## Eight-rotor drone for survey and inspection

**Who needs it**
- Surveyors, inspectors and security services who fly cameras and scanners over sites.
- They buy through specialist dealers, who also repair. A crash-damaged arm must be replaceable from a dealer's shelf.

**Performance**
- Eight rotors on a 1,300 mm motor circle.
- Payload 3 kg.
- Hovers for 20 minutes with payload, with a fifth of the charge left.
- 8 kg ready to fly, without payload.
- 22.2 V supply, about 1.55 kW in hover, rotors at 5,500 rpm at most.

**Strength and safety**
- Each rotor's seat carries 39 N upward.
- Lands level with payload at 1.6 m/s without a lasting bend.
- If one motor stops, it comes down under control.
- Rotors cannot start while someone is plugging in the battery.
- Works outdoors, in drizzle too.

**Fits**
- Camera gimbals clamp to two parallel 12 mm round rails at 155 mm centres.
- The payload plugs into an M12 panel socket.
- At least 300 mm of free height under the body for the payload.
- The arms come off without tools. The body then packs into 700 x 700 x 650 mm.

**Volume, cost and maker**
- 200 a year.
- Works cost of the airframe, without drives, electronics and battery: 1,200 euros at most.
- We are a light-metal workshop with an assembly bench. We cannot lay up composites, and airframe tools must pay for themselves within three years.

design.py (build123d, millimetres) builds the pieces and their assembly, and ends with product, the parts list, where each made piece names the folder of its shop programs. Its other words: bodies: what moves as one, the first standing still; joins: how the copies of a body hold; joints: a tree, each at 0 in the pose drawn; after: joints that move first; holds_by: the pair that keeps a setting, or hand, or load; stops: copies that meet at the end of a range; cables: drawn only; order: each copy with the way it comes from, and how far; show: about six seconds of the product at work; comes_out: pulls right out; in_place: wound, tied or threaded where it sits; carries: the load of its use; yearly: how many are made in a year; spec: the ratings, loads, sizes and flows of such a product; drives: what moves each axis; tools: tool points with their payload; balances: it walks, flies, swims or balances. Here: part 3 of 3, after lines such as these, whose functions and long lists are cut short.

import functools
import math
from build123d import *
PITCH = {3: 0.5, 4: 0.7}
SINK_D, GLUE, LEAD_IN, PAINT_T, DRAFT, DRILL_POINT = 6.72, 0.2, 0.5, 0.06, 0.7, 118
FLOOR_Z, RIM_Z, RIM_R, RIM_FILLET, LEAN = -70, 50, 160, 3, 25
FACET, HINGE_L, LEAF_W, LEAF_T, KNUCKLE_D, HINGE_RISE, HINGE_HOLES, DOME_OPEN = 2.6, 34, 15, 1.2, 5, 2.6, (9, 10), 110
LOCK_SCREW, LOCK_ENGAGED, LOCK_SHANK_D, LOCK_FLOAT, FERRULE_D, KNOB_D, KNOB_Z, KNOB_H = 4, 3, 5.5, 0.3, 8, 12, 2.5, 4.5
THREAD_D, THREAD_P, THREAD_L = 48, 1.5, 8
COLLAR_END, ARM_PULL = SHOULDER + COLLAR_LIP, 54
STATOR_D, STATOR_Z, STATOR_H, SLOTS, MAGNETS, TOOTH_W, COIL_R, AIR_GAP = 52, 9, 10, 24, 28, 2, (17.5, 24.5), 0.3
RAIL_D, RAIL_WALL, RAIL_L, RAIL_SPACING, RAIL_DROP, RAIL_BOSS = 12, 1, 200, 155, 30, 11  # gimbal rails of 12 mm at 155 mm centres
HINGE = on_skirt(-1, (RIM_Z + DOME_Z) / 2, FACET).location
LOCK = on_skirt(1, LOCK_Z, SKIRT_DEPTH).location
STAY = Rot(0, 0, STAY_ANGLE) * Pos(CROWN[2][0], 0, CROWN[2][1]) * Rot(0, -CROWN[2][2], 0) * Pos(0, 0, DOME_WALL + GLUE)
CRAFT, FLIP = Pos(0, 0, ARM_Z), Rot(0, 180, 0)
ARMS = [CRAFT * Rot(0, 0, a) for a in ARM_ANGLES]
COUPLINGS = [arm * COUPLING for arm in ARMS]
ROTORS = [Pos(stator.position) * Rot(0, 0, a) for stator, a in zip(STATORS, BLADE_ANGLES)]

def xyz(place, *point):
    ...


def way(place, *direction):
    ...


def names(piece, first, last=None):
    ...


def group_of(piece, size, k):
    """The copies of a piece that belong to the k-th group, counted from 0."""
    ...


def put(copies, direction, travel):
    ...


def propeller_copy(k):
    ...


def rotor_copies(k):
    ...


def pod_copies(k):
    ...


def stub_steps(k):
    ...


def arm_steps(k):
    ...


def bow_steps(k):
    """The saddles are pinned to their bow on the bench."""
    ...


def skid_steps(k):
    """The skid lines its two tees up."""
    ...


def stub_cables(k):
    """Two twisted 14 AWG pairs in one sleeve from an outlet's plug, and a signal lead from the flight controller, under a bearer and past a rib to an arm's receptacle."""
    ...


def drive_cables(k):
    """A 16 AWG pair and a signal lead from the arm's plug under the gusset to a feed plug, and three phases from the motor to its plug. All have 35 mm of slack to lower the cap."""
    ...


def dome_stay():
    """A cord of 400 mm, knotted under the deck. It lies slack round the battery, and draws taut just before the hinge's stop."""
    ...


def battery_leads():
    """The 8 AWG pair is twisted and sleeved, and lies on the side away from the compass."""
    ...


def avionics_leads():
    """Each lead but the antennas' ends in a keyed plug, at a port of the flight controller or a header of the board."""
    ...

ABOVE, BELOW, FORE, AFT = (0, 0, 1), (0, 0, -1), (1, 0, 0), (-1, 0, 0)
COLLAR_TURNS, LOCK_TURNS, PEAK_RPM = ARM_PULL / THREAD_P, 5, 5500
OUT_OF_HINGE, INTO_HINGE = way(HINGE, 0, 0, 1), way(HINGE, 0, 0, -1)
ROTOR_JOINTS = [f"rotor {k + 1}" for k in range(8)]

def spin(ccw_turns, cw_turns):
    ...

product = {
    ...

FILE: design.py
    "bodies": {
        "frame": ["Hull-1"],
        "dome": ["Dome-1", "Dome leaf-1", *names("Dome leaf screw", 1, 2), "Nut plate-2", "Stay anchor-1", "Screw ferrule-1", "Warning label-1"],
        "dome screw": ["Dome screw-1"],
        **{f"arm {k + 1}": [*[f"{piece}-{k + 1}" for piece in ("Fork", "Fork underside", "Gusset", "Spigot", "O-ring", "Arm plug")], f"Plug carrier-{k + 5}",
                            *group_of("Stem screw", 2, k), *group_of("Carrier screw", 2, k), *[c for j in (2 * k, 2 * k + 1) for c in pod_copies(j) if c not in rotor_copies(j)]] for k in range(4)},
        **{f"collar {k + 1}": [f"Collar-{k + 1}", f"Collar O-ring-{k + 1}"] for k in range(4)},
        **{f"rotor {k + 1}": [*rotor_copies(k), propeller_copy(k), f"Clamp disc-{k + 1}", *group_of("Hub screw with thread lock", 2, k)] for k in range(8)},
    },
    # Welds are pulsed TIG with 5356 wire, in a jig. Glue is epoxy on primed faces; pads, dampers, gasket, trim, label and radios have an adhesive tape.
    "joins": [
        ["Hull top-1", "Hull-1", "weld"],
        *[[f"{piece}-{n}", f"Fork-{n}", "weld"] for piece in ("Gusset", "Fork underside") for n in range(1, 5)],
        *[[f"Motor mount-{k + 1}", f"Fork-{k // 2 + 1}", "weld"] for k in range(8)],
        *[[f"{piece}-{n}", half, "glue"] for piece in ("Socket", "Root rib") for half in ("Hull-1", "Hull top-1") for n in range(1, 5)],
        *[[f"Root rib-{n}", "Floor plate-1", "glue"] for n in range(1, 5)],
        *[[f"Spigot-{n}", f"{half}-{n}", "glue"] for half in ("Fork", "Fork underside") for n in range(1, 5)],
        *[[f"Key-{n}", f"Socket-{n}", "press"] for n in range(1, 5)],
        *[[f"Plug carrier-{n + first}", f"{piece}-{n}", "glue"] for first, piece in ((0, "Arm receptacle"), (4, "Arm plug")) for n in range(1, 5)],
        *[[f"Lead bushing-{n}", f"Motor mount-{n}", "press"] for n in range(1, 9)],
        *[[f"Thermal pad-{n}", f"{piece}-{n}", "glue"] for piece in ("Pod cap", "Speed controller") for n in range(1, 9)],
        *[[f"Tee-{n}", f"Leg bow-{2 - n % 2}", "glue"] for n in range(1, 5)],
        *[[f"Leg pin-{n}", f"Leg saddle-{n}", "press"] for n in range(1, 5)],
        *[[f"Skid pin-{n}", f"Tee-{n}", "press"] for n in range(1, 5)],
        *[[f"{end} sleeve-{n}", f"Skid-{n}", "press"] for end in ("Front", "Rear") for n in (1, 2)],
        *[[f"Damper-{n}", piece, "glue"] for piece in ("Shelf-1", "Flight controller-1") for n in range(1, 5)],
        *[[piece, "Hull-1", "glue"] for piece in ("Floor plate-1", "Telemetry radio-1", "Radio receiver-1", "Stop receiver-1")],
        *[[pad, "Deck-1", "glue"] for pad in names("Battery pad", 1, 2) + names("Lug pad", 1, 4)],
        *[[f"Battery strap-{n}", piece, "tie"] for piece in ("Battery-1", "Deck-1") for n in (1, 2)],
        *[[piece, "Power board-1", "solder"] for piece in ("Battery socket-1", *names("Arm outlet", 1, 4))],
        ["Battery plug-1", "Battery socket-1", "press"],
        *[[f"Outlet plug-{n}", f"Arm outlet-{n}", "press"] for n in range(1, 5)],
        *[[f"{piece}-{n}", f"Speed controller-{n}", "press"] for piece in ("Feed plug", "Motor plug") for n in range(1, 9)],
        *[[piece, "Hull top-1", "glue"] for piece in ("Dome gasket-1", "Edge trim-1", "Lock bush-1", "Nut plate-1")],
        ["Screw ferrule-1", "Dome-1", "glue"],
        ["Nut plate-2", "Dome-1", "glue"],
        ["Stay anchor-1", "Dome-1", "glue"],
        ["Warning label-1", "Dome-1", "glue"],
    ],
    "joints": [
        *[{"name": f"arm {k + 1}", "type": "slide", "on": "frame", "moves": f"arm {k + 1}", "at": xyz(c, 0, 0, 0), "axis": way(c, 0, 0, 1), "range": [0, ARM_PULL],
           "comes_out": True, "after": {f"collar {k + 1}": 360 * COLLAR_TURNS}} for k, c in enumerate(COUPLINGS)],
        *[{"name": f"collar {k + 1}", "type": "screw", "on": "frame", "moves": f"collar {k + 1}", "at": xyz(c, 0, 0, 0), "axis": way(c, 0, 0, 1), "pitch": THREAD_P,
           "range": [0, 360 * COLLAR_TURNS], "comes_out": True, "holds_by": [f"Collar O-ring-{k + 1}", f"Socket-{k + 1}"]} for k, c in enumerate(COUPLINGS)],
        *[{"name": joint, "type": "hinge", "on": f"arm {k // 2 + 1}", "moves": joint, "at": xyz(ROTORS[k], 0, 0, STATOR_Z), "axis": [0, 0, 1]} for k, joint in enumerate(ROTOR_JOINTS)],
        {"name": "dome", "type": "hinge", "on": "frame", "moves": "dome", "at": xyz(CRAFT * HINGE, 0, 0, PAINT_T + HINGE_RISE), "axis": [0, -1, 0], "range": [0, DOME_OPEN], "holds_by": "hand",
         "after": {"dome screw": 360 * LOCK_TURNS}},
        {"name": "dome screw", "type": "screw", "on": "dome", "moves": "dome screw", "at": xyz(CRAFT * LOCK, 0, 0, 0), "axis": way(LOCK, 0, 0, 1), "pitch": PITCH[LOCK_SCREW], "range": [0, 360 * LOCK_TURNS], "comes_out": True},
    ],
    "stops": [{"joint": "dome", "at": DOME_OPEN, "between": ["Dome leaf-1", "Hull leaf-1"]},
              *[{"joint": f"arm {n}", "at": 0, "between": [f"Spigot-{n}", f"Socket-{n}"]} for n in range(1, 5)]],
    # Direct drive at 300 rpm/V, or 0.032 N m/A: 17 A rated and 25 A peak in the phases.
    "drives": [{"joint": joint, "by": [f"Motor stator-{k + 1}", f"Motor bell-{k + 1}"], "rated": 0.55, "peak": 0.8, "speed": 6 * PEAK_RPM} for k, joint in enumerate(ROTOR_JOINTS)],
    "tools": [{"on": "Payload rail-1", "at": xyz(CRAFT, 0, 0, FLOOR_Z - RAIL_DROP), "payload_kg": 3}],
    "carries": [{"on": names("Payload rail", 1, 2), "newtons": 30}],
    "balances": True,
    # Rail 22.2 V (25.2 V full), 70 A in hover with payload, 110 A rated and 200 A peak: fused battery, 8 AWG, anti-spark plug (the isolator), power board with shunts and the main switch.
    #   Each drive, 25 A peak: its own 30 A fuse on the board, outlet plug, 14 AWG pair, receptacle and plug, 16 AWG pair, feed plug, 40 A speed controller, motor plug, three phase leads.
    #   Payload, 4 A: a 10 A fuse on the board, a pair to the socket in the belly, and a signal lead from there to the flight controller.
    # Rail 5 V, 2 A, ahead of the main switch: fused step-down converter on the power board; a fuse and a six-core lead (with the current and voltage readings) to the flight controller; a fuse of its own to the stop receiver.
    # Backup rail 5 V, 1 A, ahead of the main switch: a second fused converter, four-core lead (with the hold signal), the flight controller's second input. Either rail alone carries the avionics:
    #   from the controller's current-limited ports the GNSS receiver with compass, the telemetry radio and the control receiver, each on a lead of its own. The antennas stand under the belly, on coaxial leads.
    # Throttle: eight outputs of the flight controller, a four-core lead to each receptacle, a two-core lead to each speed controller.
    # Limits set in the flight controller: 5,500 rpm a rotor; 150 A in all in short bursts, and 110 A beyond them. It wakes disarmed.
    # No encoders or brakes: the speed controllers read the windings' induced voltage.
    # Start: the main switch, four MOSFETs, closes only through a loop over the arming switch (two leads) and the stop receiver's start relay (a six-core lead), which is open when the battery is plugged in.
    # Hold: in flight the flight controller also holds the switch shut, from the switch's own output; so it cannot start the drives, and no one broken or shorted lead, converter or knock on the button stops them.
    # Stop: on the ground, opening the loop. At any time, the stop button of the operator's transmitter, which opens the start relay and closes both stop relays; together these override the hold. Start, hold and stop are tried before each flight, and the main switch after it too.
    "cables": [*battery_leads(), *avionics_leads(), dome_stay(), *[c for k in range(4) for c in stub_cables(k)], *[c for k in range(8) for c in drive_cables(k)]],
    "order": [
        {"put": ["Hull-1"]}, put("Hull top-1", ABOVE, 20),
        *[step for k in range(4) for step in stub_steps(k)],
        {"put": ["Lock bush-1"], "path": [[40 * v for v in way(LOCK, 0, 0, -1)], [0, 0, 80]]},
        {"put": ["Nut plate-1"], "path": [[80 * v for v in INTO_HINGE], [0, 0, 80]]},
        put("Floor plate-1", ABOVE, 150),
        *[{"put": [f"Root rib-{k + 1}"], "path": [[100 * v for v in way(arm, -1, 0, 0)], [0, 0, 150]]} for k, arm in enumerate(ARMS)],
        put("Edge trim-1", ABOVE, 20), put(names("Board standoff", 1, 6), ABOVE, 150), put(names("Stack screw", 1, 6), BELOW, 15),
        *bow_steps(0), *bow_steps(1), put(names("Payload rail", 1, 2), FORE, 200),
        put(names("Saddle bolt", 1, 4), ABOVE, 160), put(names("Deck standoff", 1, 4), ABOVE, 150),
        put(names("Rail set screw", 1, 4), BELOW, 20),
        *skid_steps(0), *skid_steps(1),
        put("Arming switch-1", ABOVE, 150), put("Switch nut-1", BELOW, 15),
        put([*names("Control antenna", 1, 2), "Stop antenna-1", "Telemetry antenna-1", "Payload socket-1"], BELOW, 20), put([*names("Antenna nut", 1, 4), "Payload nut-1"], ABOVE, 150),
        put(["Telemetry radio-1", "Radio receiver-1", "Stop receiver-1"], ABOVE, 150),
        {"group": "board", "steps": [{"put": ["Power board-1"]}, put(["Battery socket-1", *names("Arm outlet", 1, 4)], ABOVE, 15)]},
        put("@board", ABOVE, 150), put(names("Board screw", 1, 2), ABOVE, 150), put(names("Shelf standoff", 1, 4), ABOVE, 150), put(names("Outlet plug", 1, 4), ABOVE, 120),
        put("Shelf-1", ABOVE, 120), put(names("Stack screw", 7, 10), ABOVE, 120),
        put(names("Damper", 1, 4), ABOVE, 120), put("Flight controller-1", ABOVE, 120),
        {"group": "mast", "steps": [{"put": ["GNSS receiver-1"]}, put(names("GNSS standoff", 1, 2), BELOW, 15)]},
        {"group": "deck", "steps": [{"put": ["Deck-1"]}, put("@mast", ABOVE, 15), put(names("GNSS screw", 1, 2), BELOW, 20), put(names("Battery pad", 1, 2), ABOVE, 15),
                                    put(names("Lug pad", 1, 2), AFT, 15), put(names("Lug pad", 3, 4), FORE, 15)]},
        put(names("Deck bearer", 1, 2), ABOVE, 100), put("@deck", ABOVE, 100), put(names("Deck screw", 1, 4), ABOVE, 90),
        put("Battery-1", ABOVE, 100), {"put": names("Battery strap", 1, 2), "in_place": "threaded"}, put("Battery plug-1", ABOVE, 130),
        put("Dome gasket-1", ABOVE, 60),
        {"group": "dome", "steps": [{"put": ["Dome-1"]}, put("Nut plate-2", INTO_HINGE, 10), put("Stay anchor-1", way(STAY, 0, 0, 1), 10), put("Warning label-1", ABOVE, 10)]}, put("@dome", ABOVE, 60),
        put(["Hull leaf-1", "Dome leaf-1"], OUT_OF_HINGE, 20), put(names("Hinge screw", 1, 2) + names("Dome leaf screw", 1, 2), OUT_OF_HINGE, 15),
        put(["Screw ferrule-1", "Dome screw-1"], way(LOCK, 0, 0, 1), 15),
        *[step for k in range(4) for step in arm_steps(k)],
        put([propeller_copy(k) for k in range(8)], ABOVE, 15), put(names("Clamp disc", 1, 8), ABOVE, 15), put(names("Hub screw with thread lock", 1, 16), ABOVE, 20),
    ],
    "show": [{"move": spin(1, 1), "seconds": 1.5, "steady": True}, {"move": spin(7, 7), "seconds": 2.5, "steady": True}, {"move": spin(14, 11), "seconds": 2, "steady": True}],
    # As drawn it weighs 9.17 kg with its cables, and takes off at 12.2 kg with payload.
    # The watts are an estimate for that hover: 0.38 N m at 3810 rpm a rotor, 82% efficient, and 70 W for payload and avionics, for 20 minutes with a fifth of the charge left.
    "spec": {"grams": 8000, "volts": 22.2, "watts": 1550, "run_hours": 0.33, "rpm": PEAK_RPM, "use": "outdoor",
             "loads": [{"on": "Motor mount-1", "newtons": 39, "way": ABOVE}]},
}
